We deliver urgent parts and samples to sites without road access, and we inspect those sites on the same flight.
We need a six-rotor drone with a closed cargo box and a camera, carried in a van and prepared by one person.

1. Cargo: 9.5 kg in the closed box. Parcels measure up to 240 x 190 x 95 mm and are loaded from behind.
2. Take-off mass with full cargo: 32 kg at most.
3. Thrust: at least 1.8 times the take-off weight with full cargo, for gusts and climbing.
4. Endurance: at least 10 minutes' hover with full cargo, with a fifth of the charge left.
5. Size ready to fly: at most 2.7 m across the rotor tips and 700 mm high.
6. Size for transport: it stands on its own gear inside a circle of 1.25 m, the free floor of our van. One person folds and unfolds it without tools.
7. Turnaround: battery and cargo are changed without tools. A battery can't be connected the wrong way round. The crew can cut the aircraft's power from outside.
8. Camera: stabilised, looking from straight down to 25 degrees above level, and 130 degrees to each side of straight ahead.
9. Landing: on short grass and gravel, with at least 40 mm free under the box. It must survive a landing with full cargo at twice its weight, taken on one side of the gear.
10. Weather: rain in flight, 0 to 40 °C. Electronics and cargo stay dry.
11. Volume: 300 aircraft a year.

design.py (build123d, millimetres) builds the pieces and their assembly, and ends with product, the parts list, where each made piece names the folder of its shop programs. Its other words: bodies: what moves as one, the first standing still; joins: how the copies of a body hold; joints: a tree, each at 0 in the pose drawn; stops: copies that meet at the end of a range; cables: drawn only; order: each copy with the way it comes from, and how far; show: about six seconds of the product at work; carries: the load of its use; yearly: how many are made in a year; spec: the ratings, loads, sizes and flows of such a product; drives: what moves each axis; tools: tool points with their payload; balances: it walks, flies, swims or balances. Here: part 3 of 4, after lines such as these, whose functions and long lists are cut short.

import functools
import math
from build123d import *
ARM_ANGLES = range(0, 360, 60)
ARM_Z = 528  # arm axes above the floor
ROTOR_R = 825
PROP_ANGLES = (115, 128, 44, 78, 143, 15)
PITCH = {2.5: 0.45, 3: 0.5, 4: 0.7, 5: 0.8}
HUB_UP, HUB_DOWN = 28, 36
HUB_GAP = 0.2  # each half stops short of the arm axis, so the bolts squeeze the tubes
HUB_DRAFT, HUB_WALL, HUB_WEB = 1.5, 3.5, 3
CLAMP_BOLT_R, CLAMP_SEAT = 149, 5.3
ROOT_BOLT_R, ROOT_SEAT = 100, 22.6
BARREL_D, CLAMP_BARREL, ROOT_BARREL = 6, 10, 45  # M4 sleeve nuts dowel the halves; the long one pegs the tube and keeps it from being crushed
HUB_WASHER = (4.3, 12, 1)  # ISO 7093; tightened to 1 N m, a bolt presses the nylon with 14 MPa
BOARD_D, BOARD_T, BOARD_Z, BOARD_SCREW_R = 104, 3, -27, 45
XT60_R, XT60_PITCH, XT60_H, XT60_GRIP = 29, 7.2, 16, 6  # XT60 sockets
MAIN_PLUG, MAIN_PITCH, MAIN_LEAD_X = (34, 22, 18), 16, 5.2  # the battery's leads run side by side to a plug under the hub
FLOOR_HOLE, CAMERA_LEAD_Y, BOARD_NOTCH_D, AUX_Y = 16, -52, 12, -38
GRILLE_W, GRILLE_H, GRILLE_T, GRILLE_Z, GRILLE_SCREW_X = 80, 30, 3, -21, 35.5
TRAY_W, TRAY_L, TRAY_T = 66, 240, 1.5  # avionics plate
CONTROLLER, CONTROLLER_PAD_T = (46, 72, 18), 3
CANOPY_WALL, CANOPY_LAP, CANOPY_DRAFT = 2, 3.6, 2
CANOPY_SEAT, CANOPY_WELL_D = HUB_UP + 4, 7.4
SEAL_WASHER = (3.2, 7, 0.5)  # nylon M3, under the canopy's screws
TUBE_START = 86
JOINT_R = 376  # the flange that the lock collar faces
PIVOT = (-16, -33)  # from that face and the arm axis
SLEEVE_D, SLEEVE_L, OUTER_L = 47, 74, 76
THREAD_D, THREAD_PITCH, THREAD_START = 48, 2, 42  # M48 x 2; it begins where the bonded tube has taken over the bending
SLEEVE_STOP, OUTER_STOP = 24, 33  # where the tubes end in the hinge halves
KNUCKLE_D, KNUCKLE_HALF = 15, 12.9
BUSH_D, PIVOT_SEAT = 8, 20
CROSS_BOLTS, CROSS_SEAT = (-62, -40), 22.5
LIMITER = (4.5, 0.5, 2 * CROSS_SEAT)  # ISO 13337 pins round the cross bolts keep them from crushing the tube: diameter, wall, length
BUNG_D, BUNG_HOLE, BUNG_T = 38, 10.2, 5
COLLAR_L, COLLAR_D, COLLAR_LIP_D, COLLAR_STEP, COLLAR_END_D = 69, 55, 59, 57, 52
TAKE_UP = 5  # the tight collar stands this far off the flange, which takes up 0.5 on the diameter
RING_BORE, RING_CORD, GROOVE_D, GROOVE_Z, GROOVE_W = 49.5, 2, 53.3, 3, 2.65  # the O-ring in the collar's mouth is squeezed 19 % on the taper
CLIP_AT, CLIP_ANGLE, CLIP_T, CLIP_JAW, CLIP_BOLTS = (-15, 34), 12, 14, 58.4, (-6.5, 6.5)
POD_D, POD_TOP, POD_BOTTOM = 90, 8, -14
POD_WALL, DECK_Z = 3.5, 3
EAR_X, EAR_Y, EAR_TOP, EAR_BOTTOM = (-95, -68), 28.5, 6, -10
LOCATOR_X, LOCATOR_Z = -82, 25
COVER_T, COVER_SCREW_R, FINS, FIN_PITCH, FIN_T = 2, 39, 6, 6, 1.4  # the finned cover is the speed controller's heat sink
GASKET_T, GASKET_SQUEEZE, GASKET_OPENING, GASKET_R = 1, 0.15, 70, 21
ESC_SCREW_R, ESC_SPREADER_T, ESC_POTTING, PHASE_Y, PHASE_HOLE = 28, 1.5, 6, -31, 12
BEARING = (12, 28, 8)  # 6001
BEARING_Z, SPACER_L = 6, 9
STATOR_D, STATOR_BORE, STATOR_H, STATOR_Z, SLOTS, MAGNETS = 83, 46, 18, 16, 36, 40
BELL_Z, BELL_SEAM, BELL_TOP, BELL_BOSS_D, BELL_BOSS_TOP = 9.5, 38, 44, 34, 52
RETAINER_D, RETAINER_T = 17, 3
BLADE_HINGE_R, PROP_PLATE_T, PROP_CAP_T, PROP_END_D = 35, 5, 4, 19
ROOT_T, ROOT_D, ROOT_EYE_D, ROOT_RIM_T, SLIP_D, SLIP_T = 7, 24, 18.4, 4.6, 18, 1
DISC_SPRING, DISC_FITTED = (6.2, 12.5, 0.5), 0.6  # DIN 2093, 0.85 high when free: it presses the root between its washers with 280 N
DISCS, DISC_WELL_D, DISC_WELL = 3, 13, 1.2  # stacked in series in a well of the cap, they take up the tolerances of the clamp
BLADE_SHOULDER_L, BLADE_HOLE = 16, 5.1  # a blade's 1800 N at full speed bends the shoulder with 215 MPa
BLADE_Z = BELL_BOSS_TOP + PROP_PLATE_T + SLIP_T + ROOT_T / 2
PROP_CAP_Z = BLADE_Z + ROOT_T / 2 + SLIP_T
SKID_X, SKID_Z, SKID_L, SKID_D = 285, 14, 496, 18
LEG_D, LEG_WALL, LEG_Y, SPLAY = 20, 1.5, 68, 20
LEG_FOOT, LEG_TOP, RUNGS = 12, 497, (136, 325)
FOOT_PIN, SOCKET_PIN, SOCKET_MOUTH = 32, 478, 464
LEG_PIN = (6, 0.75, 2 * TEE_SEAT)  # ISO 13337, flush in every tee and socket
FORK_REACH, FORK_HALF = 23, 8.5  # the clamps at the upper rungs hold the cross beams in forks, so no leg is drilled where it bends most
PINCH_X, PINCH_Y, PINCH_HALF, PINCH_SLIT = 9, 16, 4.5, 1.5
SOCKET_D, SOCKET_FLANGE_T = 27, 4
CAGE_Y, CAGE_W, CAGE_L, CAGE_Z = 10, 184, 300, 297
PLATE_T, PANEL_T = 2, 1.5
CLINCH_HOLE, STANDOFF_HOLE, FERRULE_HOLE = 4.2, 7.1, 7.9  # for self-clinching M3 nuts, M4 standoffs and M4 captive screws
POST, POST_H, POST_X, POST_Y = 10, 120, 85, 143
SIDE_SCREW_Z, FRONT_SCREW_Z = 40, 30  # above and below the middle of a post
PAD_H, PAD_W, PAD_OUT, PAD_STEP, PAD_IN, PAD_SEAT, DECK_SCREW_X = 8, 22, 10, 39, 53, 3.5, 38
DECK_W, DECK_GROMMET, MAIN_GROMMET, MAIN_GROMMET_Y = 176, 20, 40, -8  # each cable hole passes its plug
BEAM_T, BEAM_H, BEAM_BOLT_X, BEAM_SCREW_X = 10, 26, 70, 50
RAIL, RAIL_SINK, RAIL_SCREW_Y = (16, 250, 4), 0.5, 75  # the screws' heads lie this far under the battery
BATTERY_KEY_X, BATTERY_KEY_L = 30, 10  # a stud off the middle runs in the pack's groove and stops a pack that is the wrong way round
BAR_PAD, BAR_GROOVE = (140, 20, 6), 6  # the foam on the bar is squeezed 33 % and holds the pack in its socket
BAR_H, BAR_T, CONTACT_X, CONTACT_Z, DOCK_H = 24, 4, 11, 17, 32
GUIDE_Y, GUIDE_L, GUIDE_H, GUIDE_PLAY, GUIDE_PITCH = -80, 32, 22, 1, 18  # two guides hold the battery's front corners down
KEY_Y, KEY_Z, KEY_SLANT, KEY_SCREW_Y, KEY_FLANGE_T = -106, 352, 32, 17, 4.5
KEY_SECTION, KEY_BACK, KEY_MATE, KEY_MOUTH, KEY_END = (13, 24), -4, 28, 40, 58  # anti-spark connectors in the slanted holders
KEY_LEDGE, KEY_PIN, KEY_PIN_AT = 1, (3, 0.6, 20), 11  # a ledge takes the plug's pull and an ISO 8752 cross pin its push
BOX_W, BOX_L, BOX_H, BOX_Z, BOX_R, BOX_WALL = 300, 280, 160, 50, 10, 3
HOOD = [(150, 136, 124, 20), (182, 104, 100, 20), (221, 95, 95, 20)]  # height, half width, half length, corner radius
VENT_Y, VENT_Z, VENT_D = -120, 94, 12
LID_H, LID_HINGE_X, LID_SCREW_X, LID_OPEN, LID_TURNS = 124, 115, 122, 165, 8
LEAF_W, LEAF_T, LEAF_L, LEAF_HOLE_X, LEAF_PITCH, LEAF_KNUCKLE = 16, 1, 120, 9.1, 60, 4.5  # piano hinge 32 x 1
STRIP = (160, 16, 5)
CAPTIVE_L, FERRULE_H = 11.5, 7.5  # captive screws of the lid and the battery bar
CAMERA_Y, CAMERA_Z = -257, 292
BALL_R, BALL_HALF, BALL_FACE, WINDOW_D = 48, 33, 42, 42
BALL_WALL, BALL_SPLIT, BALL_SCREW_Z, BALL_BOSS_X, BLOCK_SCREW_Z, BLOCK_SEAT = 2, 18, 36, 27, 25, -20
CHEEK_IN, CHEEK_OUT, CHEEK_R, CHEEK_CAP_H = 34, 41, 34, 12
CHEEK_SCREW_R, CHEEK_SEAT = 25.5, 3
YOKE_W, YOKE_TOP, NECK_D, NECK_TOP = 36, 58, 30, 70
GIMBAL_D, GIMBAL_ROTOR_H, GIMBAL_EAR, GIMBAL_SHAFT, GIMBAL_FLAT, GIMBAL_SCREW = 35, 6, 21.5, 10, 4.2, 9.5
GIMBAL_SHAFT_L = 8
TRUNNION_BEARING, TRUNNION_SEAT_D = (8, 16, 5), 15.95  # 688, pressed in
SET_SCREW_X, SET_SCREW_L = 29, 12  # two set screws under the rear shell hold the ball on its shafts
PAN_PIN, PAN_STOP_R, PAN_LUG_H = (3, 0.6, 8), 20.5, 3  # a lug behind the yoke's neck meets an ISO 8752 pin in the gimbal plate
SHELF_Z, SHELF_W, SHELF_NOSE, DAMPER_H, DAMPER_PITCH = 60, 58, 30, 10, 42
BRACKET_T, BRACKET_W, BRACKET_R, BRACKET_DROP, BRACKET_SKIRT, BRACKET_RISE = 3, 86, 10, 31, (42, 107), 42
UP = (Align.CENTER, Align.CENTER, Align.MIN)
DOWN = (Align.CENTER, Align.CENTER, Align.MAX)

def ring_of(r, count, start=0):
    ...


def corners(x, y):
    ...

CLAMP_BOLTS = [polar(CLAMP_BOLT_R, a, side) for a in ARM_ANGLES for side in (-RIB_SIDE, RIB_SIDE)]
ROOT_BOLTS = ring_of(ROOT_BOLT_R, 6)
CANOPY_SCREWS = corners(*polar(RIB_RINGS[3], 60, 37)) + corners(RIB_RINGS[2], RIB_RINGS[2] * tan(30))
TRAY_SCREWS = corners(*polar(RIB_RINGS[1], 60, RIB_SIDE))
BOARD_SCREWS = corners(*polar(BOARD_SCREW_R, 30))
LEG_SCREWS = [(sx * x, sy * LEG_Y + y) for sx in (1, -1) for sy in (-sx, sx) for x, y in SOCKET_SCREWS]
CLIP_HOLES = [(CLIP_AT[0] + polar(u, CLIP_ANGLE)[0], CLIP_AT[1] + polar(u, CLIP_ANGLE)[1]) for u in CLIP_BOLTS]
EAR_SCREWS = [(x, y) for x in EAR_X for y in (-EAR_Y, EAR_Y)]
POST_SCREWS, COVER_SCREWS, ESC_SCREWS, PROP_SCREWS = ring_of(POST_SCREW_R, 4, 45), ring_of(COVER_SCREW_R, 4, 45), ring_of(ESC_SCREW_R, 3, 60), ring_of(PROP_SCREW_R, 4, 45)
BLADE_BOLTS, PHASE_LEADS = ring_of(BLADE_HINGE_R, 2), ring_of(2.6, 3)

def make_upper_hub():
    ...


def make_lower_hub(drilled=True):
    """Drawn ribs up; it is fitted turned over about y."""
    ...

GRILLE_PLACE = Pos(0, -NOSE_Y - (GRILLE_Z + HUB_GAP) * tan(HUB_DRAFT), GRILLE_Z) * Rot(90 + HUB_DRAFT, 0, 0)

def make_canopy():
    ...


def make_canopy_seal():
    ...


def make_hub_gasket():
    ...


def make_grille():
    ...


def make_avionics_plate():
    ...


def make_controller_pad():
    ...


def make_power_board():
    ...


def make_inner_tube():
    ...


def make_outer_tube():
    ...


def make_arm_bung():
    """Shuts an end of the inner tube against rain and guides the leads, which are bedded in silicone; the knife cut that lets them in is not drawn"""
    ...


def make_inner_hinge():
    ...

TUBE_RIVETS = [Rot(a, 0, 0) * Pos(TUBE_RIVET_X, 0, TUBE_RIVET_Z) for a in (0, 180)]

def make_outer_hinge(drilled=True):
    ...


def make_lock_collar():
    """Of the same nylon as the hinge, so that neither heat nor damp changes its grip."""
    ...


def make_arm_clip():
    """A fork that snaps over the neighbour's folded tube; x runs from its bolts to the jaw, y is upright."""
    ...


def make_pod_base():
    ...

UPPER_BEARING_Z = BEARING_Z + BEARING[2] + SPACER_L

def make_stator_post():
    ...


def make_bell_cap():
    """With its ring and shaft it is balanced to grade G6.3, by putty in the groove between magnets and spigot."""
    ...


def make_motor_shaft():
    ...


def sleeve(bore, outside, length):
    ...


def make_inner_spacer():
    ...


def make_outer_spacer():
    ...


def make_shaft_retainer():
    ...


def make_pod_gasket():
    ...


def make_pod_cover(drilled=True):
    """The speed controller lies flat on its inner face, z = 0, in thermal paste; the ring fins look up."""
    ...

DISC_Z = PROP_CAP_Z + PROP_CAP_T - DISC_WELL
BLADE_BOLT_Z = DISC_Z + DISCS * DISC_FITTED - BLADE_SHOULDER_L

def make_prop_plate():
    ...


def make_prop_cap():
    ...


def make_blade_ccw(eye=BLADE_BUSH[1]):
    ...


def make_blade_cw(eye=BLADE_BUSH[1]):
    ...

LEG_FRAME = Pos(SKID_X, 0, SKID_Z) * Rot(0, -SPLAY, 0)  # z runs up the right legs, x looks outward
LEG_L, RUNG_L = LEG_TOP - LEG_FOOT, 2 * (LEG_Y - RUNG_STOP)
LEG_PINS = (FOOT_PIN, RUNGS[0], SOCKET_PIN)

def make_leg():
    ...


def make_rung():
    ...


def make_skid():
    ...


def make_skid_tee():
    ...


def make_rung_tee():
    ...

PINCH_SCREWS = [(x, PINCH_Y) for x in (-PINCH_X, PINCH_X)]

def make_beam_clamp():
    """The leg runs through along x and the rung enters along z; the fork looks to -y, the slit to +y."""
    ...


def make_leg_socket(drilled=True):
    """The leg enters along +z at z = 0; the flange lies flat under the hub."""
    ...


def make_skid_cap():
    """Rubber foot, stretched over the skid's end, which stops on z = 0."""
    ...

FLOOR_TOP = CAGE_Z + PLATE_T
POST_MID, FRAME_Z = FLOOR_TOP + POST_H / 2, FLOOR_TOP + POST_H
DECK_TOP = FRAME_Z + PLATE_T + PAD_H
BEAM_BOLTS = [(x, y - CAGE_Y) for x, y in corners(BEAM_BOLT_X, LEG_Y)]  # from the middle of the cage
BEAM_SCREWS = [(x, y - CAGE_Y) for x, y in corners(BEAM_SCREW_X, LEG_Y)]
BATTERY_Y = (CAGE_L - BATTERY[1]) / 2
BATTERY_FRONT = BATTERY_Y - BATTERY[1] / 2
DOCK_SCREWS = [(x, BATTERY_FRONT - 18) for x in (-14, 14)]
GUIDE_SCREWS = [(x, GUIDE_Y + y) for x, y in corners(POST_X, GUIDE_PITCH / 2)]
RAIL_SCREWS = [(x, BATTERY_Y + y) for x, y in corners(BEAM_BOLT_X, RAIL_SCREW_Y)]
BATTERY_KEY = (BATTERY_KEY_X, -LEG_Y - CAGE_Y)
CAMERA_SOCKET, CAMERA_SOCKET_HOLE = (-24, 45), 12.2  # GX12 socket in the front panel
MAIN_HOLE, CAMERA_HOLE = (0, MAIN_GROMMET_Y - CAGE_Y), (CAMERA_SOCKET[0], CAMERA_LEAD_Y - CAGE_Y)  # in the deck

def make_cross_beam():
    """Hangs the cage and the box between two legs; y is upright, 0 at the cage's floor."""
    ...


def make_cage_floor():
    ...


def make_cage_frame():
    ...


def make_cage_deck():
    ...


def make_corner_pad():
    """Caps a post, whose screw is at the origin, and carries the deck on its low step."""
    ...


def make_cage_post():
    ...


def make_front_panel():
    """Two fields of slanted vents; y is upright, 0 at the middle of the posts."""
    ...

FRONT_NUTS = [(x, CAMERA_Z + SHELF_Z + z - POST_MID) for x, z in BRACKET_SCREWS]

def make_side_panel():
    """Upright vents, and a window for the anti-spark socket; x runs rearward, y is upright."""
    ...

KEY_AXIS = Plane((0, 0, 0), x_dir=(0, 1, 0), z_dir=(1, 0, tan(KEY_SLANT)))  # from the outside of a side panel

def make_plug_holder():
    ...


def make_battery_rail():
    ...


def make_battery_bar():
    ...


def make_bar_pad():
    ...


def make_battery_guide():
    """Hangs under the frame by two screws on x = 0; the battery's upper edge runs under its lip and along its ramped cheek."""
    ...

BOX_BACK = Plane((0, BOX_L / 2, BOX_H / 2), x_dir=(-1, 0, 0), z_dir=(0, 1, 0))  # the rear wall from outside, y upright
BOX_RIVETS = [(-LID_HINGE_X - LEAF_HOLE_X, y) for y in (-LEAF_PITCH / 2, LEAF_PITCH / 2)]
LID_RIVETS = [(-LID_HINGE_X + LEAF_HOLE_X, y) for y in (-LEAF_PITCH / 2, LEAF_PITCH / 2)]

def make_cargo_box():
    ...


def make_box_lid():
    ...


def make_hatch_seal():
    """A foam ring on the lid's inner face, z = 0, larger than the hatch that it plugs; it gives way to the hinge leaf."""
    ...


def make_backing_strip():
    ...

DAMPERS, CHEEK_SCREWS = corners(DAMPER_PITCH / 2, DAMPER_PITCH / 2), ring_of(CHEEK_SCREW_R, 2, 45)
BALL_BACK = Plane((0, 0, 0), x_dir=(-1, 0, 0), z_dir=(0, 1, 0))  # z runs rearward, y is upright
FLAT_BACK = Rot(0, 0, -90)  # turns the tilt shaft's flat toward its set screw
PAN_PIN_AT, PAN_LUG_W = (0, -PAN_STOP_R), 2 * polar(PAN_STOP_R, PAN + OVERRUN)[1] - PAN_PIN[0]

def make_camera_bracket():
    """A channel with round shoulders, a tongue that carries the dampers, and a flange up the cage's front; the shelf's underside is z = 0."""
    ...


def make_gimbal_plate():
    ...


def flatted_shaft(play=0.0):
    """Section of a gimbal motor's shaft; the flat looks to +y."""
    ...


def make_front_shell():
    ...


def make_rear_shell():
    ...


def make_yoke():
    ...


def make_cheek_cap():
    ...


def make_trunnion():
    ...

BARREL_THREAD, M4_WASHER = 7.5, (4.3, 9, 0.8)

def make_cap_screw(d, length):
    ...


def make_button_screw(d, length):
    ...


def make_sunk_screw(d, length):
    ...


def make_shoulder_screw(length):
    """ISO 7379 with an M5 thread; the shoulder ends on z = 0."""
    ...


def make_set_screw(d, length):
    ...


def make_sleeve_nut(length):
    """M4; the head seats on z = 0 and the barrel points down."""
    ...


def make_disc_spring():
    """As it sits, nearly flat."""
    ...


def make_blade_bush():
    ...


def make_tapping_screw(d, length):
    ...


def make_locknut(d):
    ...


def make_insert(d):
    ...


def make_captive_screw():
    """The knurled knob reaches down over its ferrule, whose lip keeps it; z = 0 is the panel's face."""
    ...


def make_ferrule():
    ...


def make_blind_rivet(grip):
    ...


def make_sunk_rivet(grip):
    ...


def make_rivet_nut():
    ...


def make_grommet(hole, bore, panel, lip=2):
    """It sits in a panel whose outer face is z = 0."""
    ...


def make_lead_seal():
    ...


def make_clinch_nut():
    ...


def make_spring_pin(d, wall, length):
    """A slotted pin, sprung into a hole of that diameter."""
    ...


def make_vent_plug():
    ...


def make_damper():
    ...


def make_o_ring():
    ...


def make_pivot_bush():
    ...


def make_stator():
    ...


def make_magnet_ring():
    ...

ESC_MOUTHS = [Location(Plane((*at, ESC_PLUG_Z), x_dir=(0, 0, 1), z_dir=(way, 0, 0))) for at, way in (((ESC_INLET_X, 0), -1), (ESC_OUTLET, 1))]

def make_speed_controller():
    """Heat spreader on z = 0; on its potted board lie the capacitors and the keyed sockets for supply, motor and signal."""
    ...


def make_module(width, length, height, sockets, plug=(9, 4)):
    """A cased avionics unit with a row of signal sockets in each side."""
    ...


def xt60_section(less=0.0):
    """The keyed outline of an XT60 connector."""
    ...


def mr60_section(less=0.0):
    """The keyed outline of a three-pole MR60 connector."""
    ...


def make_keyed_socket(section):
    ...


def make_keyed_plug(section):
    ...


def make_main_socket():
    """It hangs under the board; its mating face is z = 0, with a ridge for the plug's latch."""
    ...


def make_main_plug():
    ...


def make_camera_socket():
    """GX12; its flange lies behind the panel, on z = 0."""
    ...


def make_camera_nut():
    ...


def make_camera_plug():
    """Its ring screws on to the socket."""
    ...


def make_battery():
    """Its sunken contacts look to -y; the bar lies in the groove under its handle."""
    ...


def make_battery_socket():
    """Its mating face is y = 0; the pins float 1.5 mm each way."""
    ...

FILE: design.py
def make_isolator_socket():
    with BuildPart() as socket:
        with BuildSketch(Plane.XY.offset(KEY_BACK)):
            RectangleRounded(*KEY_SECTION, 3)
        extrude(amount=KEY_MATE - KEY_BACK)
        with Locations((0, 0, KEY_MATE)), GridLocations(0, 12, 1, 2):
            Hole(4, 14)
        with Locations((0, 0, KEY_PIN_AT)):  # mounting hole between the contacts
            Cylinder(KEY_PIN[0] / 2 + 0.1, KEY_SECTION[0], rotation=(0, 90, 0), mode=Mode.SUBTRACT)
    return socket.part


def make_isolator_plug():
    """It bridges the two contacts of its socket."""
    with BuildPart() as plug:
        with BuildSketch(Plane.XY.offset(KEY_MOUTH + 1.5)):
            RectangleRounded(KEY_SECTION[0] + 6, KEY_SECTION[1] + 5, 5)
        extrude(amount=KEY_END - KEY_MOUTH - 1.5)
        fillet(plug.edges().group_by(Axis.Z)[-1], 2.5)
        with BuildSketch(Plane.XY.offset(KEY_MATE)):
            RectangleRounded(*[size - 2 * KEY_LEDGE - 0.5 for size in KEY_SECTION], 3)
        extrude(amount=KEY_MOUTH - KEY_MATE + 2)
        with Locations((0, 0, KEY_MATE)), GridLocations(0, 12, 1, 2):
            Cylinder(4.02, 13, align=DOWN)
    return plug.part


@functools.cache
def make_gimbal_stator():
    """Wound stator, bearings and encoder in a case with two ears, which seat on z = 0."""
    with BuildPart() as stator:
        Cylinder(GIMBAL_D / 2 + 1, 8, align=UP)
        chamfer(stator.edges().sort_by(Axis.Z)[-1], 2)
        with BuildSketch():
            SlotCenterToCenter(2 * GIMBAL_EAR, 7)
        extrude(amount=1.5)
        Cylinder(6, 4, align=DOWN)
        Hole(3.5)
        with Locations(*ring_of(GIMBAL_EAR, 2)):
            Hole(1.35)
    return stator.part


@functools.cache
def make_gimbal_rotor():
    with BuildPart() as rotor:
        with Locations((0, 0, -GIMBAL_ROTOR_H)):
            Cylinder(GIMBAL_D / 2 - 1, GIMBAL_ROTOR_H - 0.3, align=UP)
            with Locations(*ring_of(GIMBAL_SCREW, 2, 90)):
                Cylinder(1.25, 5, align=UP, mode=Mode.SUBTRACT)
        extrude(Plane.XY.offset(-GIMBAL_ROTOR_H) * flatted_shaft(), -GIMBAL_SHAFT_L)
        Cylinder(6.03, 4.03, align=DOWN, mode=Mode.SUBTRACT)
        Hole(3)
    return rotor.part


def make_camera_block():
    """In the ball's coordinates: lens barrel, body and two mounting lugs."""
    with BuildPart() as block:
        with BuildSketch(BALL_BACK.offset(BLOCK_SEAT)):
            RectangleRounded(36, 40, 3)
        extrude(amount=46)
        with BuildSketch(BALL_BACK.offset(BLOCK_SEAT)):
            SlotCenterToCenter(2 * BLOCK_SCREW_Z, 8, rotation=90)
            with GridLocations(0, 2 * BLOCK_SCREW_Z, 1, 2):
                Circle(1.6, mode=Mode.SUBTRACT)
        extrude(amount=2)
        with Locations(BALL_BACK.offset(BLOCK_SEAT)):
            Cylinder(16, 18, align=DOWN)
        with Locations(BALL_BACK.offset(BLOCK_SEAT - 18)):
            Cone(14, 9, 3, align=UP, mode=Mode.SUBTRACT)
    return block.part


def make_window():
    with BuildPart() as window:
        Cylinder(WINDOW_D / 2, 1, align=UP)
    return window.part


def hinge_leaf(side, first):
    """One leaf of the piano hinge: a plate with a roll along its edge, notched for the other leaf's knuckles."""
    with BuildPart() as leaf:
        with Locations((side * LEAF_W / 2, 0, 0)):
            Box(LEAF_W, LEAF_L, LEAF_T, align=UP)
        with Locations((0, 0, LEAF_KNUCKLE / 2)):
            Cylinder(LEAF_KNUCKLE / 2, LEAF_L, rotation=(90, 0, 0))
            with Locations(*[(side * 0.15, (k + 0.5) * 20 - LEAF_L / 2) for k in range(first, LEAF_L // 20, 2)]):
                Box(LEAF_KNUCKLE + 0.3, 20.2, LEAF_KNUCKLE + 0.1, mode=Mode.SUBTRACT)
            Cylinder(1.25 if first else 1.28, LEAF_L, rotation=(90, 0, 0), mode=Mode.ADD if first else Mode.SUBTRACT)
        with Locations((side * LEAF_HOLE_X, 0)), GridLocations(0, LEAF_PITCH, 1, 2):
            Hole(1.9)
    return leaf.part


def make_fixed_leaf():
    return hinge_leaf(-1, 1)


def make_moving_leaf():
    return hinge_leaf(1, 0)


# ---------------------------------------------------------------- where the copies are

OVER = Rot(180, 0, 0)  # upside down
ALONG = Rot(0, 90, 0)  # z along the arm


def on(frames, points=((0, 0),), z=0, turn=Rot(0, 0, 0)):
    """Those points at that height in each of the frames."""
    return [frame * Pos(x, y, z) * turn for frame in frames for x, y in points]


HUB = [Pos(0, 0, ARM_Z)]
ARMS = [HUB[0] * Rot(0, 0, a) for a in ARM_ANGLES]
JOINTS, PODS = on(ARMS, [(JOINT_R, 0)]), on(ARMS, [(ROTOR_R, 0)])
ROTORS = [pod * Rot(0, 0, p - a) for pod, p, a in zip(PODS, PROP_ANGLES, ARM_ANGLES)]
SIDES = [Rot(0, 0, a) * LEG_FRAME for a in (0, 180)]
LEGS = on(SIDES, [(0, -LEG_Y), (0, LEG_Y)])
CAGE = [Pos(0, CAGE_Y, 0)]
FRONT = [Location(Plane.XZ.offset(POST_Y + POST / 2 - CAGE_Y)) * Pos(0, POST_MID)]
PANEL_X = POST_X + POST / 2 + PANEL_T  # outside of a side panel
HOLDERS = [Pos(s * PANEL_X, KEY_Y, KEY_Z) * Rot(0, 0, 90 - 90 * s) for s in (1, -1)]
KEYS = [holder * Location(KEY_AXIS) for holder in HOLDERS]
BOX = Pos(0, CAGE_Y, BOX_Z)
HATCH = [BOX * Location(BOX_BACK)]
CAMERA = [Pos(0, CAMERA_Y, CAMERA_Z)]
RIGHT_CHEEK, LEFT_CHEEK = [CAMERA[0] * Location(plane.offset(CHEEK_OUT)) for plane in (Plane.YZ, Plane.ZY)]
PAN_MOTOR = CAMERA[0] * Pos(0, 0, NECK_TOP + GIMBAL_ROTOR_H)
BALL_REAR = [CAMERA[0] * Location(BALL_BACK)]
BAR = [Pos(0, CAGE_Y + POST_Y + POST / 2, POST_MID - FRONT_SCREW_Z) * Rot(-90, 0, 0)]
TRAY_TOP, BOARD_TOP = HUB_UP + TRAY_T, BOARD_Z + BOARD_T
COVER_Z = POD_BOTTOM - GASKET_T + GASKET_SQUEEZE
BLADE_EYES = on(ROTORS, BLADE_BOLTS, BLADE_Z)
DISC_STACK = [Pos(0, 0, (n + 1) * DISC_FITTED) * OVER if n % 2 else Pos(0, 0, n * DISC_FITTED) for n in range(DISCS)]
BEAM_CLAMPS = [leg * Location(Plane((0, 0, RUNGS[1]), x_dir=(0, 0, s), z_dir=(0, s, 0))) for leg, s in zip(LEGS, (1, -1, 1, -1))]
STRIP_Z = HOOD[-1][0] - BOX_WALL - STRIP[2]
BUNGS = (TUBE_START + 2, JOINT_R - SLEEVE_STOP - BUNG_T - 2)
SLEEVE_BOLTS = [(x, 0) for x in CROSS_BOLTS]
MODULES = {"Satellite receiver": (98, (42, 42, 14, 1)), "Power module": (-64, (52, 34, 15, 2)), "Radio receiver": (-102, (40, 30, 12, 1))}  # y, size and sockets

AT = {
    "Lower hub": on(HUB, turn=Rot(0, 180, 0)),
    "Upper hub": HUB,
    "Clamp bolt": on(HUB, CLAMP_BOLTS, CLAMP_SEAT + HUB_WASHER[2]),
    "Root bolt": on(HUB, ROOT_BOLTS, ROOT_SEAT + HUB_WASHER[2]),
    "Hub nut": on(HUB, CLAMP_BOLTS, -CLAMP_SEAT, OVER),
    "Root nut": on(HUB, ROOT_BOLTS, -ROOT_SEAT, OVER),
    "Hub washer": on(HUB, CLAMP_BOLTS, CLAMP_SEAT) + on(HUB, ROOT_BOLTS, ROOT_SEAT),
    "Hub gasket": on(ARMS, z=-HUB_GAP),
    "Leg insert": on(HUB, LEG_SCREWS, -HUB_DOWN, OVER),
    "Top insert": on(HUB, CANOPY_SCREWS, CANOPY_SEAT) + on(HUB, TRAY_SCREWS, HUB_UP),
    "Hub grommet": on(HUB, [(0, CAMERA_LEAD_Y)], -HUB_DOWN, OVER),
    "Power board": on(HUB, z=BOARD_Z),
    "Board screw": on(HUB, BOARD_SCREWS, BOARD_TOP),
    "Arm socket": on(ARMS, [(XT60_R, 0)], BOARD_TOP),
    "Arm plug": on(ARMS, [(XT60_R, 0)], BOARD_TOP + XT60_H),
    "Main socket": on(HUB, z=BOARD_Z - MAIN_PLUG[2]),
    "Main plug": on(HUB, z=BOARD_Z - MAIN_PLUG[2]),
    "Avionics plate": on(HUB, z=HUB_UP),
    "Plate screw": on(HUB, TRAY_SCREWS, TRAY_TOP),
    "Controller pad": on(HUB, z=TRAY_TOP),
    "Flight controller": on(HUB, z=TRAY_TOP + CONTROLLER_PAD_T),
    **{name: on(HUB, [(0, y)], TRAY_TOP) for name, (y, size) in MODULES.items()},
    "Canopy seal": on(HUB, z=HUB_UP),
    "Canopy": HUB,
    "Canopy washer": on(HUB, CANOPY_SCREWS, CANOPY_SEAT + CANOPY_WALL),
    "Canopy screw": on(HUB, CANOPY_SCREWS, CANOPY_SEAT + CANOPY_WALL + SEAL_WASHER[2]),
    "Grille": [HUB[0] * GRILLE_PLACE],

    "Grille screw": on([HUB[0] * GRILLE_PLACE], ring_of(GRILLE_SCREW_X, 2), GRILLE_T),

    "Inner tube": on(ARMS, [(TUBE_START, 0)]),
    "Arm bung": on(ARMS, [(x, 0) for x in BUNGS], 0, Location(Plane.YZ)),
    "Inner hinge": JOINTS,
    "Crush sleeve": on(JOINTS, SLEEVE_BOLTS),
    "Sleeve bolt": on(JOINTS, SLEEVE_BOLTS + CLIP_HOLES, CROSS_SEAT),
    "Sleeve nut": on(JOINTS, SLEEVE_BOLTS + CLIP_HOLES, -CROSS_SEAT, OVER),
    "Arm clip": on(JOINTS, [CLIP_AT], 0, Rot(0, 0, CLIP_ANGLE) * Rot(90, 0, 0)),
    "Pivot bolt": on(JOINTS, [PIVOT], -PIVOT_SEAT),
    "Pivot nut": on(JOINTS, [PIVOT], -PIVOT_SEAT, OVER),
    "Pivot bush": [at * turn * Pos(0, 0, KNUCKLE_HALF) for at in on(JOINTS, [PIVOT]) for turn in (Rot(0, 0, 0), OVER)],
    "Outer hinge": JOINTS,
    "Outer tube": on(JOINTS, [(OUTER_STOP, 0)]),
    "Tube rivet": [joint * at for joint in JOINTS for at in TUBE_RIVETS],
    "Lock collar": on(JOINTS, [(TAKE_UP, 0)], 0, ALONG),
    "Collar ring": on(JOINTS, [(TAKE_UP + GROOVE_Z + GROOVE_W / 2, 0)], 0, ALONG),

    "Pod base": PODS,
    "Pod clamp screw": on(PODS, EAR_SCREWS, EAR_TOP),
    "Pod locating screw": on(PODS, [(LOCATOR_X, 0)], LOCATOR_Z),
    "Stator post": PODS,
    "Post screw": on(PODS, POST_SCREWS, DECK_Z, OVER),
    "Stator": on(PODS, z=STATOR_Z),
    "Bearing outer ring": [pod * Pos(0, 0, z) for pod in PODS for z in (UPPER_BEARING_Z, BEARING_Z)],
    "Bearing inner ring": [pod * Pos(0, 0, z) for pod in PODS for z in (UPPER_BEARING_Z, BEARING_Z)],
    "Outer spacer": on(PODS, z=BEARING_Z + BEARING[2]),
    "Inner spacer": [pod * Pos(0, 0, z + BEARING[2]) for pod in PODS for z in (UPPER_BEARING_Z, BEARING_Z)],
    "Lead seal": on(PODS, [(0, PHASE_Y)], DECK_Z),
    "Speed controller": on(PODS, z=COVER_Z),
    "Controller screw": on(PODS, ESC_SCREWS, COVER_Z + ESC_SPREADER_T),
    "Pod plug": on(PODS, z=COVER_Z, turn=ESC_MOUTHS[0]),
    "Motor plug": on(PODS, z=COVER_Z, turn=ESC_MOUTHS[1]),
    "Pod gasket": on(PODS, z=POD_BOTTOM, turn=OVER),
    "Pod cover": on(PODS, z=COVER_Z, turn=OVER),
    "Cover screw": on(PODS, COVER_SCREWS, COVER_Z - COVER_T, OVER),
    "Magnet ring": on(ROTORS, z=BELL_Z),
    "Bell cap": ROTORS,
    "Motor shaft": ROTORS,
    "Shaft retainer": on(ROTORS, z=BEARING_Z - RETAINER_T),
    "Retainer screw": on(ROTORS, z=BEARING_Z - RETAINER_T, turn=OVER),
    "Prop plate": on(ROTORS, z=BELL_BOSS_TOP),
    "Prop screw": on(ROTORS, PROP_SCREWS, BELL_BOSS_TOP + PROP_PLATE_T),
    "Blade washer": [at * Pos(0, 0, z) for at in BLADE_EYES for z in (-ROOT_T / 2 - SLIP_T, ROOT_T / 2)],
    "Blade CCW": [rotor * Rot(0, 0, a) * Pos(BLADE_HINGE_R, 0, BLADE_Z) for rotor in ROTORS[0::2] for a in (0, 180)],
    "Blade CW": [rotor * Rot(0, 0, a) * Pos(BLADE_HINGE_R, 0, BLADE_Z) for rotor in ROTORS[1::2] for a in (0, 180)],
    "Blade bush": BLADE_EYES,
    "Prop cap": on(ROTORS, z=PROP_CAP_Z),
    "Prop cap screw": on(ROTORS, z=PROP_CAP_Z + PROP_CAP_T),
    "Blade spring": [at * disc for at in on(ROTORS, BLADE_BOLTS, DISC_Z) for disc in DISC_STACK],
    "Blade bolt": on(ROTORS, BLADE_BOLTS, BLADE_BOLT_Z),
    "Blade nut": on(ROTORS, BLADE_BOLTS, BELL_BOSS_TOP, OVER),

    "Leg socket": on(LEGS, z=SOCKET_MOUTH),
    "Socket screw": on(HUB, LEG_SCREWS, -HUB_DOWN - SOCKET_FLANGE_T, OVER),
    "Leg": on(LEGS, z=LEG_FOOT, turn=Rot(0, -90, 0)),
    "Skid tee": on(LEGS, turn=Location(Plane.YZ)),
    "Rung tee": [leg * Location(Plane((0, 0, RUNGS[0]), x_dir=(0, 0, k % 2 * 2 - 1), z_dir=(1, 0, 0))) for k, leg in enumerate(LEGS)],
    "Beam clamp": BEAM_CLAMPS,
    "Pinch screw": on(BEAM_CLAMPS, PINCH_SCREWS, -PINCH_HALF, OVER),
    "Pinch nut": on(BEAM_CLAMPS, PINCH_SCREWS, PINCH_HALF),
    "Rung": [side * Pos(0, -RUNG_L / 2, s) * Rot(0, 0, 90) for side in SIDES for s in RUNGS],
    "Skid": on(SIDES, [(0, -SKID_L / 2)], 0, Rot(0, 0, 90)),
    "Skid cap": [side * Pos(0, s * SKID_L / 2) * Rot(90 * s, 0, 0) for side in SIDES for s in (-1, 1)],
    "Leg pin": [leg * Pos(0, 0, s) * ALONG for leg in LEGS for s in LEG_PINS],
    "Beam bolt": on(BEAM_CLAMPS, [(0, -FORK_REACH)], -FORK_HALF - M4_WASHER[2], OVER),
    "Beam washer": [clamp * Pos(0, -FORK_REACH, z) for clamp in BEAM_CLAMPS for z in (-FORK_HALF - M4_WASHER[2], FORK_HALF)],
    "Beam nut": on(BEAM_CLAMPS, [(0, -FORK_REACH)], FORK_HALF + M4_WASHER[2]),

    "Cross beam": [Pos(0, y + BEAM_T / 2, CAGE_Z) * Rot(90, 0, 0) for y in (-LEG_Y, LEG_Y)],
    "Cage floor": on(CAGE, z=CAGE_Z),
    "Beam screw": on(CAGE, BEAM_SCREWS, FLOOR_TOP),
    "Battery key": on(CAGE, [BATTERY_KEY], CAGE_Z),
    "Cage post": on(CAGE, corners(POST_X, POST_Y), POST_MID),
    "Floor screw": on(CAGE, corners(POST_X, POST_Y) + DOCK_SCREWS, CAGE_Z, OVER),
    "Cage frame": on(CAGE, z=FRAME_Z),
    "Frame nut": on(CAGE, corners(DECK_SCREW_X, POST_Y), FRAME_Z, OVER),
    "Battery guide": [CAGE[0] * Pos(s * POST_X, GUIDE_Y, FRAME_Z) * Rot(0, 0, 90 - 90 * s) for s in (1, -1)],
    "Guide screw": on(CAGE, GUIDE_SCREWS, FRAME_Z + PLATE_T),
    "Corner pad": [CAGE[0] * Pos(x, y, FRAME_Z + PLATE_T) * Rot(0, 0, 0 if x > 0 else 180) for x, y in corners(POST_X, POST_Y)],
    "Pad screw": on(CAGE, corners(POST_X, POST_Y), FRAME_Z + PLATE_T + PAD_SEAT),
    "Cage deck": on(CAGE, z=DECK_TOP - PANEL_T),
    "Deck screw": on(CAGE, corners(DECK_SCREW_X, POST_Y), DECK_TOP),
    "Deck grommet": on(CAGE, [CAMERA_HOLE], DECK_TOP),
    "Main grommet": on(CAGE, [MAIN_HOLE], DECK_TOP),
    "Front panel": FRONT,
    "Front nut": on(FRONT, FRONT_NUTS, 0, OVER),
    "Front screw": on(FRONT, corners(POST_X, FRONT_SCREW_Z), PLATE_T),
    "Camera socket": on(FRONT, [CAMERA_SOCKET]),
    "Camera nut": on(FRONT, [CAMERA_SOCKET], PLATE_T),
    "Camera plug": on(FRONT, [CAMERA_SOCKET]),
    "Side panel": [Pos(x, CAGE_Y, POST_MID) * Location(Plane.YZ) for x in (PANEL_X - PANEL_T, -PANEL_X)],
    "Side screw": [Pos(s * PANEL_X, CAGE_Y + y, POST_MID + z) * Rot(0, 90 * s, 0) for s in (1, -1) for y, z in corners(POST_Y, SIDE_SCREW_Z)],
    "Side nut": on(HOLDERS, [(-PANEL_T, -KEY_SCREW_Y), (-PANEL_T, KEY_SCREW_Y)], 0, ALONG * OVER),
    "Plug holder": HOLDERS,
    "Holder screw": on(HOLDERS, [(KEY_FLANGE_T, -KEY_SCREW_Y), (KEY_FLANGE_T, KEY_SCREW_Y)], 0, ALONG),
    "Isolator socket": KEYS,
    "Isolator pin": on(KEYS, z=KEY_PIN_AT, turn=ALONG),
    "Isolator plug": KEYS,
    "Battery rail": on(CAGE, [(BEAM_BOLT_X, BATTERY_Y), (-BEAM_BOLT_X, BATTERY_Y)], FLOOR_TOP),
    "Rail screw": on(CAGE, RAIL_SCREWS, FLOOR_TOP + RAIL[2] - RAIL_SINK),
    "Rail nut": on(CAGE, RAIL_SCREWS, CAGE_Z, OVER),
    "Hanger bolt": on(CAGE, BEAM_BOLTS, FLOOR_TOP),
    "Battery socket": on(CAGE, [(0, BATTERY_FRONT)], FLOOR_TOP),
    "Battery": on(CAGE, [(0, BATTERY_Y)], FLOOR_TOP + RAIL[2]),
    "Battery bar": BAR,
    "Bar pad": on(BAR, z=-BAR_PAD[2]),
    "Bar ferrule": on(BAR, ring_of(POST_X, 2), BAR_T),
    "Bar screw": on(BAR, ring_of(POST_X, 2), BAR_T),

    "Cargo box": [BOX],
    "Backing strip": on([BOX], [(0, y - CAGE_Y) for y in (LEG_Y, -LEG_Y)], STRIP_Z),
    "Strip standoff": on([BOX], BEAM_BOLTS, STRIP_Z),
    "Vent plug": on([BOX], [(BOX_W / 2, VENT_Y)], VENT_Z, ALONG),
    "Fixed leaf": on(HATCH, [(-LID_HINGE_X, 0)]),
    "Moving leaf": on(HATCH, [(-LID_HINGE_X, 0)]),
    "Box rivet": on(HATCH, BOX_RIVETS, LEAF_T),
    "Lid rivet": on(HATCH, LID_RIVETS, LEAF_T + PANEL_T),
    "Box lid": on(HATCH, z=LEAF_T),
    "Hatch seal": on(HATCH, z=LEAF_T),
    "Rivet nut": on(HATCH, [(LID_SCREW_X, 0)]),
    "Lid ferrule": on(HATCH, [(LID_SCREW_X, 0)], LEAF_T + PANEL_T),
    "Lid screw": on(HATCH, [(LID_SCREW_X, 0)], LEAF_T + PANEL_T),

    "Camera bracket": on(CAMERA, z=SHELF_Z),
    "Bracket screw": on(FRONT, FRONT_NUTS, PLATE_T + BRACKET_T),
    "Damper": on(CAMERA, DAMPERS, SHELF_Z + BRACKET_T + DAMPER_H / 2),
    "Gimbal plate": on([PAN_MOTOR], z=-BRACKET_T),
    "Pan stop pin": on([PAN_MOTOR], [PAN_PIN_AT], -PAN_PIN[2] / 2, Rot(0, 0, 90)),
    "Gimbal stator": [PAN_MOTOR, RIGHT_CHEEK],
    "Gimbal rotor": [PAN_MOTOR, RIGHT_CHEEK * FLAT_BACK],
    "Pan motor screw": on([PAN_MOTOR], ring_of(GIMBAL_EAR, 2), 1.5),
    "Yoke": CAMERA,
    "Yoke screw": on(CAMERA, ring_of(GIMBAL_SCREW, 2, 90), NECK_TOP - 4, OVER),
    "Tilt motor screw": on([RIGHT_CHEEK], ring_of(GIMBAL_EAR, 2), 1.5),
    "Cheek cap": [RIGHT_CHEEK, LEFT_CHEEK],
    "Cheek screw": on([RIGHT_CHEEK, LEFT_CHEEK], CHEEK_SCREWS, CHEEK_SEAT),
    "Tilt outer ring": [LEFT_CHEEK * OVER],
    "Tilt inner ring": [LEFT_CHEEK * OVER],
    "Trunnion": [LEFT_CHEEK * OVER],
    "Front shell": CAMERA,
    "Ball insert": on(BALL_REAR, ring_of(SET_SCREW_X, 2), BALL_SPLIT),
    "Ball set screw": [BALL_REAR[0] * Pos(x, 0, tip + SET_SCREW_L) for x, tip in ((SET_SCREW_X, TRUNNION_BEARING[0] / 2), (-SET_SCREW_X, GIMBAL_FLAT))],
    "Rear shell": CAMERA,
    "Camera block": CAMERA,
    "Gimbal controller": on(BALL_REAR, z=BLOCK_SEAT + 46),
    "Window": on(BALL_REAR, z=-BALL_FACE),
    "Block screw": on(BALL_REAR, ring_of(BLOCK_SCREW_Z, 2, 90), BLOCK_SEAT + 2),
    "Shell screw": on(BALL_REAR, ring_of(BALL_SCREW_Z, 2, 90), BALL_SPLIT + BALL_WALL),
}


def placed(name, piece):
    return [at * piece for at in AT[name]]


if __name__ == "__main__":
    assembly = Compound(children=[
        *placed("Lower hub", make_lower_hub()),  # Lower hub
        *placed("Upper hub", make_upper_hub()),  # Upper hub
        *placed("Clamp bolt", make_cap_screw(4, 8)),  # Clamp bolt
        *placed("Root bolt", make_cap_screw(4, 8)),  # Root bolt
        *placed("Hub nut", make_sleeve_nut(CLAMP_BARREL)),  # Hub nut
        *placed("Root nut", make_sleeve_nut(ROOT_BARREL)),  # Root nut
        *placed("Hub washer", sleeve(*HUB_WASHER)),  # Hub washer
        *placed("Hub gasket", make_hub_gasket()),  # Hub gasket
        *placed("Leg insert", make_insert(4)),  # Leg insert
        *placed("Top insert", make_insert(3)),  # Top insert
        *placed("Hub grommet", make_grommet(FLOOR_HOLE, 12, HUB_WEB)),  # Hub grommet
        *placed("Power board", make_power_board()),  # Power board
        *placed("Board screw", make_tapping_screw(2.9, 9.5)),  # Board screw
        *placed("Arm socket", make_keyed_socket(xt60_section)),  # Arm socket
        *placed("Arm plug", make_keyed_plug(xt60_section)),  # Arm plug
        *placed("Main socket", make_main_socket()),  # Main socket
        *placed("Main plug", make_main_plug()),  # Main plug
        *placed("Avionics plate", make_avionics_plate()),  # Avionics plate
        *placed("Plate screw", make_button_screw(3, 6)),  # Plate screw
        *placed("Controller pad", make_controller_pad()),  # Controller pad
        *placed("Flight controller", make_module(*CONTROLLER, 5)),  # Flight controller
        *placed("Satellite receiver", make_module(*MODULES["Satellite receiver"][1])),  # Satellite receiver
        *placed("Power module", make_module(*MODULES["Power module"][1])),  # Power module
        *placed("Radio receiver", make_module(*MODULES["Radio receiver"][1])),  # Radio receiver
        *placed("Canopy seal", make_canopy_seal()),  # Canopy seal
        *placed("Canopy", make_canopy()),  # Canopy
        *placed("Canopy washer", sleeve(*SEAL_WASHER)),  # Canopy washer
        *placed("Canopy screw", make_cap_screw(3, 8)),  # Canopy screw
        *placed("Grille", make_grille()),  # Grille
        *placed("Grille screw", make_tapping_screw(2.2, 9.5)),  # Grille screw
        *placed("Inner tube", make_inner_tube()),  # Inner tube
        *placed("Arm bung", make_arm_bung()),  # Arm bung
        *placed("Inner hinge", make_inner_hinge()),  # Inner hinge
        *placed("Crush sleeve", make_spring_pin(*LIMITER)),  # Crush sleeve
        *placed("Sleeve bolt", make_cap_screw(3, 50)),  # Sleeve bolt
        *placed("Sleeve nut", make_locknut(3)),  # Sleeve nut
        *placed("Arm clip", make_arm_clip()),  # Arm clip
        *placed("Pivot bolt", make_shoulder_screw(2 * PIVOT_SEAT)),  # Pivot bolt
        *placed("Pivot nut", make_locknut(5)),  # Pivot nut
        *placed("Pivot bush", make_pivot_bush()),  # Pivot bush
        *placed("Outer hinge", make_outer_hinge()),  # Outer hinge
        *placed("Outer tube", make_outer_tube()),  # Outer tube
        *placed("Tube rivet", make_sunk_rivet(4)),  # Tube rivet
        *placed("Lock collar", make_lock_collar()),  # Lock collar
        *placed("Collar ring", make_o_ring()),  # Collar ring
        *placed("Pod base", make_pod_base()),  # Pod base
        *placed("Pod clamp screw", make_cap_screw(4, 16)),  # Pod clamp screw
        *placed("Pod locating screw", make_button_screw(4, 8)),  # Pod locating screw
        *placed("Stator post", make_stator_post()),  # Stator post
        *placed("Post screw", make_button_screw(4, 12)),  # Post screw
        *placed("Stator", make_stator()),  # Stator
        *placed("Bearing outer ring", sleeve(17.3, BEARING[1], BEARING[2])),  # Bearing outer ring
        *placed("Bearing inner ring", sleeve(BEARING[0], 17.1, BEARING[2])),  # Bearing inner ring
        *placed("Outer spacer", make_outer_spacer()),  # Outer spacer
        *placed("Inner spacer", make_inner_spacer()),  # Inner spacer
        *placed("Lead seal", make_lead_seal()),  # Lead seal
        *placed("Speed controller", make_speed_controller()),  # Speed controller
        *placed("Controller screw", make_button_screw(3, 6)),  # Controller screw
        *placed("Pod plug", make_keyed_plug(xt60_section)),  # Pod plug
        *placed("Motor plug", make_keyed_plug(mr60_section)),  # Motor plug
        *placed("Pod gasket", make_pod_gasket()),  # Pod gasket
        *placed("Pod cover", make_pod_cover()),  # Pod cover
        *placed("Cover screw", make_button_screw(3, 10)),  # Cover screw
        *placed("Magnet ring", make_magnet_ring()),  # Magnet ring
        *placed("Bell cap", make_bell_cap()),  # Bell cap
        *placed("Motor shaft", make_motor_shaft()),  # Motor shaft
        *placed("Shaft retainer", make_shaft_retainer()),  # Shaft retainer
        *placed("Retainer screw", make_button_screw(5, 12)),  # Retainer screw
        *placed("Prop plate", make_prop_plate()),  # Prop plate
        *placed("Prop screw", make_button_screw(4, 16)),  # Prop screw
        *placed("Blade washer", sleeve(6.4, SLIP_D, SLIP_T)),  # Blade washer
        *placed("Blade CCW", make_blade_ccw()),  # Blade CCW
        *placed("Blade CW", make_blade_cw()),  # Blade CW
        *placed("Blade bush", make_blade_bush()),  # Blade bush
        *placed("Prop cap", make_prop_cap()),  # Prop cap
        *placed("Prop cap screw", make_button_screw(4, 12)),  # Prop cap screw
        *placed("Blade spring", make_disc_spring()),  # Blade spring
        *placed("Blade bolt", make_shoulder_screw(BLADE_SHOULDER_L)),  # Blade bolt
        *placed("Blade nut", make_locknut(5)),  # Blade nut
        *placed("Leg socket", make_leg_socket()),  # Leg socket
        *placed("Socket screw", make_cap_screw(4, 12)),  # Socket screw
        *placed("Leg", make_leg()),  # Leg
        *placed("Skid tee", make_skid_tee()),  # Skid tee
        *placed("Rung tee", make_rung_tee()),  # Rung tee
        *placed("Beam clamp", make_beam_clamp()),  # Beam clamp
        *placed("Pinch screw", make_cap_screw(3, 14)),  # Pinch screw
        *placed("Pinch nut", make_locknut(3)),  # Pinch nut
        *placed("Rung", make_rung()),  # Rung
        *placed("Skid", make_skid()),  # Skid
        *placed("Skid cap", make_skid_cap()),  # Skid cap
        *placed("Leg pin", make_spring_pin(*LEG_PIN)),  # Leg pin
        *placed("Beam bolt", make_button_screw(4, 25)),  # Beam bolt
        *placed("Beam washer", sleeve(*M4_WASHER)),  # Beam washer
        *placed("Beam nut", make_locknut(4)),  # Beam nut
        *placed("Cross beam", make_cross_beam()),  # Cross beam
        *placed("Cage floor", make_cage_floor()),  # Cage floor
        *placed("Beam screw", make_button_screw(4, 12)),  # Beam screw
        *placed("Battery key", sleeve(4, STANDOFF_HOLE, BATTERY_KEY_L)),  # Battery key
        *placed("Cage post", make_cage_post()),  # Cage post
        *placed("Floor screw", make_button_screw(4, 12)),  # Floor screw
        *placed("Cage frame", make_cage_frame()),  # Cage frame
        *placed("Frame nut", make_clinch_nut()),  # Frame nut
        *placed("Battery guide", make_battery_guide()),  # Battery guide
        *placed("Guide screw", make_tapping_screw(2.9, 9.5)),  # Guide screw
        *placed("Corner pad", make_corner_pad()),  # Corner pad
        *placed("Pad screw", make_button_screw(4, 16)),  # Pad screw
        *placed("Cage deck", make_cage_deck()),  # Cage deck
        *placed("Deck screw", make_button_screw(3, 12)),  # Deck screw
        *placed("Deck grommet", make_grommet(DECK_GROMMET, 15, PANEL_T, 2.5)),  # Deck grommet
        *placed("Main grommet", make_grommet(MAIN_GROMMET, 32, PANEL_T, 2.5)),  # Main grommet
        *placed("Front panel", make_front_panel()),  # Front panel
        *placed("Front nut", make_clinch_nut()),  # Front nut
        *placed("Front screw", make_button_screw(4, 10)),  # Front screw
        *placed("Camera socket", make_camera_socket()),  # Camera socket
        *placed("Camera nut", make_camera_nut()),  # Camera nut
        *placed("Camera plug", make_camera_plug()),  # Camera plug
        *placed("Side panel", make_side_panel()),  # Side panel
        *placed("Side screw", make_button_screw(4, 10)),  # Side screw
        *placed("Side nut", make_clinch_nut()),  # Side nut
        *placed("Plug holder", make_plug_holder()),  # Plug holder
        *placed("Holder screw", make_button_screw(3, 8)),  # Holder screw
        *placed("Isolator socket", make_isolator_socket()),  # Isolator socket
        *placed("Isolator pin", make_spring_pin(*KEY_PIN)),  # Isolator pin
        *placed("Isolator plug", make_isolator_plug()),  # Isolator plug
        *placed("Battery rail", make_battery_rail()),  # Battery rail
        *placed("Rail screw", make_sunk_screw(3, 8)),  # Rail screw
        *placed("Rail nut", make_clinch_nut()),  # Rail nut
        *placed("Hanger bolt", make_button_screw(4, 35)),  # Hanger bolt
        *placed("Battery socket", make_battery_socket()),  # Battery socket
        *placed("Battery", make_battery()),  # Battery
        *placed("Battery bar", make_battery_bar()),  # Battery bar
        *placed("Bar pad", make_bar_pad()),  # Bar pad
        *placed("Bar ferrule", make_ferrule()),  # Bar ferrule
        *placed("Bar screw", make_captive_screw()),  # Bar screw
        *placed("Cargo box", make_cargo_box()),  # Cargo box
        *placed("Backing strip", make_backing_strip()),  # Backing strip
        *placed("Strip standoff", sleeve(4, STANDOFF_HOLE, STRIP[2] + BOX_WALL)),  # Strip standoff
        *placed("Vent plug", make_vent_plug()),  # Vent plug
        *placed("Fixed leaf", make_fixed_leaf()),  # Fixed leaf
        *placed("Moving leaf", make_moving_leaf()),  # Moving leaf
        *placed("Box rivet", make_blind_rivet(LEAF_T + BOX_WALL)),  # Box rivet
        *placed("Lid rivet", make_blind_rivet(LEAF_T + PANEL_T)),  # Lid rivet
        *placed("Box lid", make_box_lid()),  # Box lid
        *placed("Hatch seal", make_hatch_seal()),  # Hatch seal
        *placed("Rivet nut", make_rivet_nut()),  # Rivet nut
        *placed("Lid ferrule", make_ferrule()),  # Lid ferrule
        *placed("Lid screw", make_captive_screw()),  # Lid screw
        *placed("Camera bracket", make_camera_bracket()),  # Camera bracket
        *placed("Bracket screw", make_button_screw(3, 8)),  # Bracket screw
        *placed("Damper", make_damper()),  # Damper
        *placed("Gimbal plate", make_gimbal_plate()),  # Gimbal plate
        *placed("Pan stop pin", make_spring_pin(*PAN_PIN)),  # Pan stop pin
        *placed("Gimbal stator", make_gimbal_stator()),  # Gimbal stator
        *placed("Gimbal rotor", make_gimbal_rotor()),  # Gimbal rotor
        *placed("Pan motor screw", make_button_screw(2.5, 5)),  # Pan motor screw
        *placed("Yoke", make_yoke()),  # Yoke
        *placed("Yoke screw", make_button_screw(2.5, 8)),  # Yoke screw
        *placed("Tilt motor screw", make_tapping_screw(2.2, 6.5)),  # Tilt motor screw
        *placed("Cheek cap", make_cheek_cap()),  # Cheek cap
        *placed("Cheek screw", make_tapping_screw(2.2, 9.5)),  # Cheek screw
        *placed("Tilt outer ring", sleeve(10.8, *TRUNNION_BEARING[1:])),  # Tilt outer ring
        *placed("Tilt inner ring", sleeve(TRUNNION_BEARING[0], 10.6, TRUNNION_BEARING[2])),  # Tilt inner ring
        *placed("Trunnion", make_trunnion()),  # Trunnion
        *placed("Front shell", make_front_shell()),  # Front shell
        *placed("Ball insert", make_insert(3)),  # Ball insert
        *placed("Ball set screw", make_set_screw(3, SET_SCREW_L)),  # Ball set screw
        *placed("Rear shell", make_rear_shell()),  # Rear shell
        *placed("Camera block", make_camera_block()),  # Camera block
        *placed("Gimbal controller", make_module(32, 32, 8, 2, plug=(4, 2))),  # Gimbal controller
        *placed("Window", make_window()),  # Window
        *placed("Block screw", make_tapping_screw(2.9, 9.5)),  # Block screw
        *placed("Shell screw", make_tapping_screw(2.9, 9.5)),  # Shell screw
    ])


# ---------------------------------------------------------------- pieces

BLACK, ANODISED = "#1c1c1e plastic", "#1c1c1e anodised"
MOULDED = {"material": "PA6-GF30", "finish": BLACK}
PRINTED = {"material": "PA12", "finish": "#28282a plastic"}
FOAM = {"material": "foam", "finish": "black rubber"}
RUBBER = {"material": "rubber EPDM", "finish": "black rubber"}
BAR_STOCK = {"material": "aluminium 6061-T6", "finish": ANODISED}
SHEET = {"material": "aluminium 5052-H32", "finish": ANODISED}
BRIGHT = {"material": "aluminium 6061-T6", "finish": "aluminium"}
DIE_CAST = {"material": "aluminium A380", "finish": "#1c1c1e paint"}
STAINLESS = {"material": "stainless steel 303", "finish": "stainless steel"}
MOTOR = "frameless brushless outrunner motor 8318, 100 KV, 44 V 1800 W, 2.5 N m"
GIMBAL_MOTOR = "brushless gimbal motor 3506 with magnetic encoder, hollow shaft, 12 V 0.1 N m"
PIANO_HINGE = "piano hinge 32 x 1, cut to 120, stainless, holes every 60"
GX_SOCKET = "GX12-7 panel socket with its nut, 125 V 3 A"
CAPTIVE = "self-clinching captive panel screw M4, knurled knob 13, for a 7.9 hole"


def black(standard):
    """A blackened stainless fastener. Screws that end in tapped metal are set with thread locker."""
    return {"bought": standard, "material": "stainless steel", "finish": "blackened steel"}


def unit(name, material, grams, finish=BLACK, **more):
    return {"bought": name, "material": material, "grams": grams, "finish": finish, **more}


def thread(male, d, start, end):
    return {"male": male, "d": d, "pitch": PITCH[d], "from": start, "to": end}


def collar_thread(male, start, end):
    return {"male": male, "d": THREAD_D, "pitch": THREAD_PITCH, "from": start, "to": end}


def gx_thread(male, start, end):
    return {"male": male, "d": 12, "pitch": 1, "from": (0, 0, start), "to": (0, 0, end)}


def shoulder_screw(length, grams):
    return unit(f"shoulder screw 6 x {length}, M5, ISO 7379, 12.9", "alloy steel 12.9", grams, "blackened steel", threads=[thread(True, 5, (0, 0, -2.4), (0, 0, -9.5))])


def sleeve_nut(length, grams):
    return unit(f"sleeve nut M4 x {length}, flat head 12, knurled under the head, hexagon socket 3, steel", "steel", grams, "blackened steel", threads=[thread(False, 4, (0, 0, -length), (0, 0, BARREL_THREAD - length))])


CAPTIVE_SCREW = unit(CAPTIVE, "stainless steel", 6, "blackened steel", threads=[thread(True, 4, (0, 0, 0), (0, 0, -CAPTIVE_L))])  # with a nylon locking patch

FERRULE = unit(CAPTIVE, "stainless steel", 3, "blackened steel")
PIECES = {
    "Lower hub": {"folder": "lower_hub", **MOULDED},
    "Upper hub": {"folder": "upper_hub", **MOULDED},
    "Clamp bolt": black("ISO4762 M4x8"),
    "Root bolt": black("ISO4762 M4x8"),
    "Hub nut": sleeve_nut(CLAMP_BARREL, 2.5),
    "Root nut": sleeve_nut(ROOT_BARREL, 10.3),
    "Hub washer": unit("large or penny washer ISO7093 M4, 12 x 1, zinc steel", "steel", 0.8, "zinc steel"),
    "Hub gasket": {"folder": "hub_gasket", **FOAM},
    "Leg insert": {"bought": "INSERT M4x8"},
    "Top insert": {"bought": "INSERT M3x6"},
    "Hub grommet": unit("rubber grommet for a 16 mm hole, 16 x 12, 3 mm panel", "rubber", 1.4, "black rubber"),
    "Power board": {"folder": "power_board", "material": "FR4", "finish": "green plastic"},
    "Board screw": black("TAPPING 2.9x9.5"),
    "Arm socket": unit("XT60 board connector, upright, 60 A", "PA6", 4, "#e8b010 plastic"),
    "Arm plug": unit("XT60 cable plug, 60 A", "PA6", 4, "#e8b010 plastic"),
    "Main socket": unit("keyed two-pole power connector, board socket, 8 mm contacts, 150 A, 300 A for 30 s", "PA6", 30),
    "Main plug": unit("keyed two-pole power connector, latching cable plug, 8 mm contacts, 150 A, 300 A for 30 s", "PA6", 32),
    "Avionics plate": {"folder": "avionics_plate", **SHEET},
    "Plate screw": black("ISO7380 M3x6"),
    "Controller pad": {"folder": "controller_pad", **FOAM},
    "Flight controller": unit("flight controller with inertial units and barometer, 5 V 3 W", "aluminium", 90),
    "Satellite receiver": unit("GNSS receiver with compass, 5 V 0.5 W", "ABS", 35),
    "Power module": unit("power module, 20 to 90 V in, 5 V 3 A and 12 V 3 A out, with voltage sensing and an isolated CAN port", "aluminium", 45),
    "Radio receiver": unit("radio receiver and video link 2.4 GHz, 5 V 2 W", "ABS", 25),
    "Canopy seal": {"folder": "canopy_seal", **FOAM},
    "Canopy": {"folder": "canopy", "material": "PC-ABS", "finish": "#242426 plastic"},
    "Canopy washer": {"bought": "NYLON M3", "finish": BLACK},
    "Canopy screw": black("ISO4762 M3x8"),
    "Grille": {"folder": "grille", **PRINTED},
    "Grille screw": black("TAPPING 2.2x9.5"),
    "Inner tube": {"folder": "inner_tube", **BAR_STOCK},
    "Arm bung": {"folder": "arm_bung", **FOAM},
    "Inner hinge": {"folder": "inner_hinge", **MOULDED},
    "Crush sleeve": unit("slotted spring pin ISO 13337 4.5 x 45, light duty", "stainless steel", 2.2, "stainless steel"),
    "Sleeve bolt": black("ISO4762 M3x50"),
    "Sleeve nut": black("ISO10511 M3"),
    "Arm clip": {"folder": "arm_clip", **MOULDED},
    "Pivot bolt": shoulder_screw(2 * PIVOT_SEAT, 12.6),
    "Pivot nut": black("ISO7040 M5"),
    "Pivot bush": unit("flanged plain bush 6 x 8 x 6, flange 12, plastic", "filled pa6 with solid lubricant", 0.28),
    "Outer hinge": {"folder": "outer_hinge", **MOULDED, "threads": [collar_thread(True, (THREAD_START - 1, 0, 0), (OUTER_L, 0, 0))]},
    "Outer tube": {"folder": "outer_tube", **BAR_STOCK},
    "Tube rivet": unit("ISO 15978 countersunk blind rivet 3.2 x 8", "aluminium", 0.4, "aluminium", set=True),
    "Lock collar": {"folder": "lock_collar", **MOULDED, "threads": [collar_thread(False, (0, 0, THREAD_START), (0, 0, COLLAR_L))]},
    "Collar ring": {"bought": "ORING 50x2"},
    "Pod base": {"folder": "pod_base", **DIE_CAST},
    "Pod clamp screw": black("ISO4762 M4x16"),
    "Pod locating screw": black("ISO7380 M4x8"),
    "Stator post": {"folder": "stator_post", **BRIGHT},
    "Post screw": black("ISO7380 M4x12"),
    "Stator": unit(MOTOR, "electrical steel and copper", 390, "copper"),
    "Bearing outer ring": {"bought": "BEARING 6001"},
    "Bearing inner ring": {"bought": "BEARING 6001"},
    "Outer spacer": {"folder": "outer_spacer", **BRIGHT},
    "Inner spacer": {"folder": "inner_spacer", **STAINLESS},
    "Lead seal": unit("three-way lead seal 13 x 4.5, for 3 mm leads", "silicone rubber", 0.6, "black rubber"),
    "Speed controller": unit("field-oriented speed controller, potted, with XT60 and MR60 sockets, 63 V 80 A, 100 V surge", "aluminium", 78, "#1d4a2c plastic"),
    "Controller screw": black("ISO7380 M3x6"),
    "Pod plug": unit("XT60 cable plug, 60 A", "PA6", 4, "#e8b010 plastic"),
    "Motor plug": unit("MR60 three-pole cable plug, 60 A", "PA6", 5, "#e8b010 plastic"),
    "Pod gasket": {"folder": "pod_gasket", **RUBBER},
    "Pod cover": {"folder": "pod_cover", **DIE_CAST},
    "Cover screw": black("ISO7380 M3x10"),
    "Magnet ring": unit(MOTOR, "steel", 145, "#1c1c1e paint"),
    "Bell cap": {"folder": "bell_cap", **BAR_STOCK},
    "Motor shaft": {"folder": "motor_shaft", "material": "stainless steel 420", "finish": "stainless steel"},
    "Shaft retainer": {"folder": "shaft_retainer", **STAINLESS},
    "Retainer screw": black("ISO7380 M5x12"),
    "Prop plate": {"folder": "prop_plate", **BAR_STOCK},
    "Prop screw": black("ISO7380 M4x16"),
    "Blade washer": unit("ptfe washer M6, 6.4 x 18 x 1", "PTFE", 0.5, "#303032 plastic"),
    "Blade CCW": {"folder": "blade_ccw", **MOULDED},
    "Blade CW": {"folder": "blade_cw", **MOULDED},
    "Blade bush": unit("plain bush ISO 4379, 6 x 10 x 6, bronze CuSn8", "bronze", 2.6, "bronze"),
    "Prop cap": {"folder": "prop_cap", **BAR_STOCK},
    "Prop cap screw": black("ISO7380 M4x12"),
    "Blade spring": unit("disc spring DIN 2093 B, 12.5 x 6.2 x 0.5, fitted 0.6 high, 280 N", "spring steel", 0.36, "blackened steel"),
    "Blade bolt": shoulder_screw(BLADE_SHOULDER_L, 7.3),
    "Blade nut": black("ISO7040 M5"),
    "Leg socket": {"folder": "leg_socket", **MOULDED},
    "Socket screw": black("ISO4762 M4x12"),
    "Leg": {"folder": "leg", **BAR_STOCK, "material": "aluminium 7075-T6"},
    "Skid tee": {"folder": "skid_tee", **MOULDED},
    "Rung tee": {"folder": "rung_tee", **MOULDED},
    "Beam clamp": {"folder": "beam_clamp", **MOULDED},
    "Pinch screw": black("ISO4762 M3x14"),
    "Pinch nut": black("ISO10511 M3"),
    "Rung": {"folder": "rung", **BAR_STOCK},
    "Skid": {"folder": "skid", **BAR_STOCK},
    "Skid cap": {"folder": "skid_cap", **RUBBER},
    "Leg pin": unit("slotted spring pin ISO 13337 6 x 26, light duty", "stainless steel", 2.5, "blackened steel"),
    "Beam bolt": black("ISO7380 M4x25"),
    "Beam washer": black("ISO7089 M4"),
    "Beam nut": black("ISO10511 M4"),
    "Cross beam": {"folder": "cross_beam", **BAR_STOCK},
    "Cage floor": {"folder": "cage_floor", **SHEET},
    "Beam screw": black("ISO7380 M4x12"),
    "Battery key": {"bought": "STANDOFF M4x10"},
    "Cage post": {"folder": "cage_post", **BAR_STOCK},
    "Floor screw": black("ISO7380 M4x12"),
    "Cage frame": {"folder": "cage_frame", **SHEET},
    "Frame nut": {"bought": "CLINCH M3"},
    "Battery guide": {"folder": "battery_guide", **PRINTED},
    "Guide screw": black("TAPPING 2.9x9.5"),
    "Corner pad": {"folder": "corner_pad", **MOULDED},
    "Pad screw": black("ISO7380 M4x16"),
    "Cage deck": {"folder": "cage_deck", **SHEET},
    "Deck screw": black("ISO7380 M3x12"),
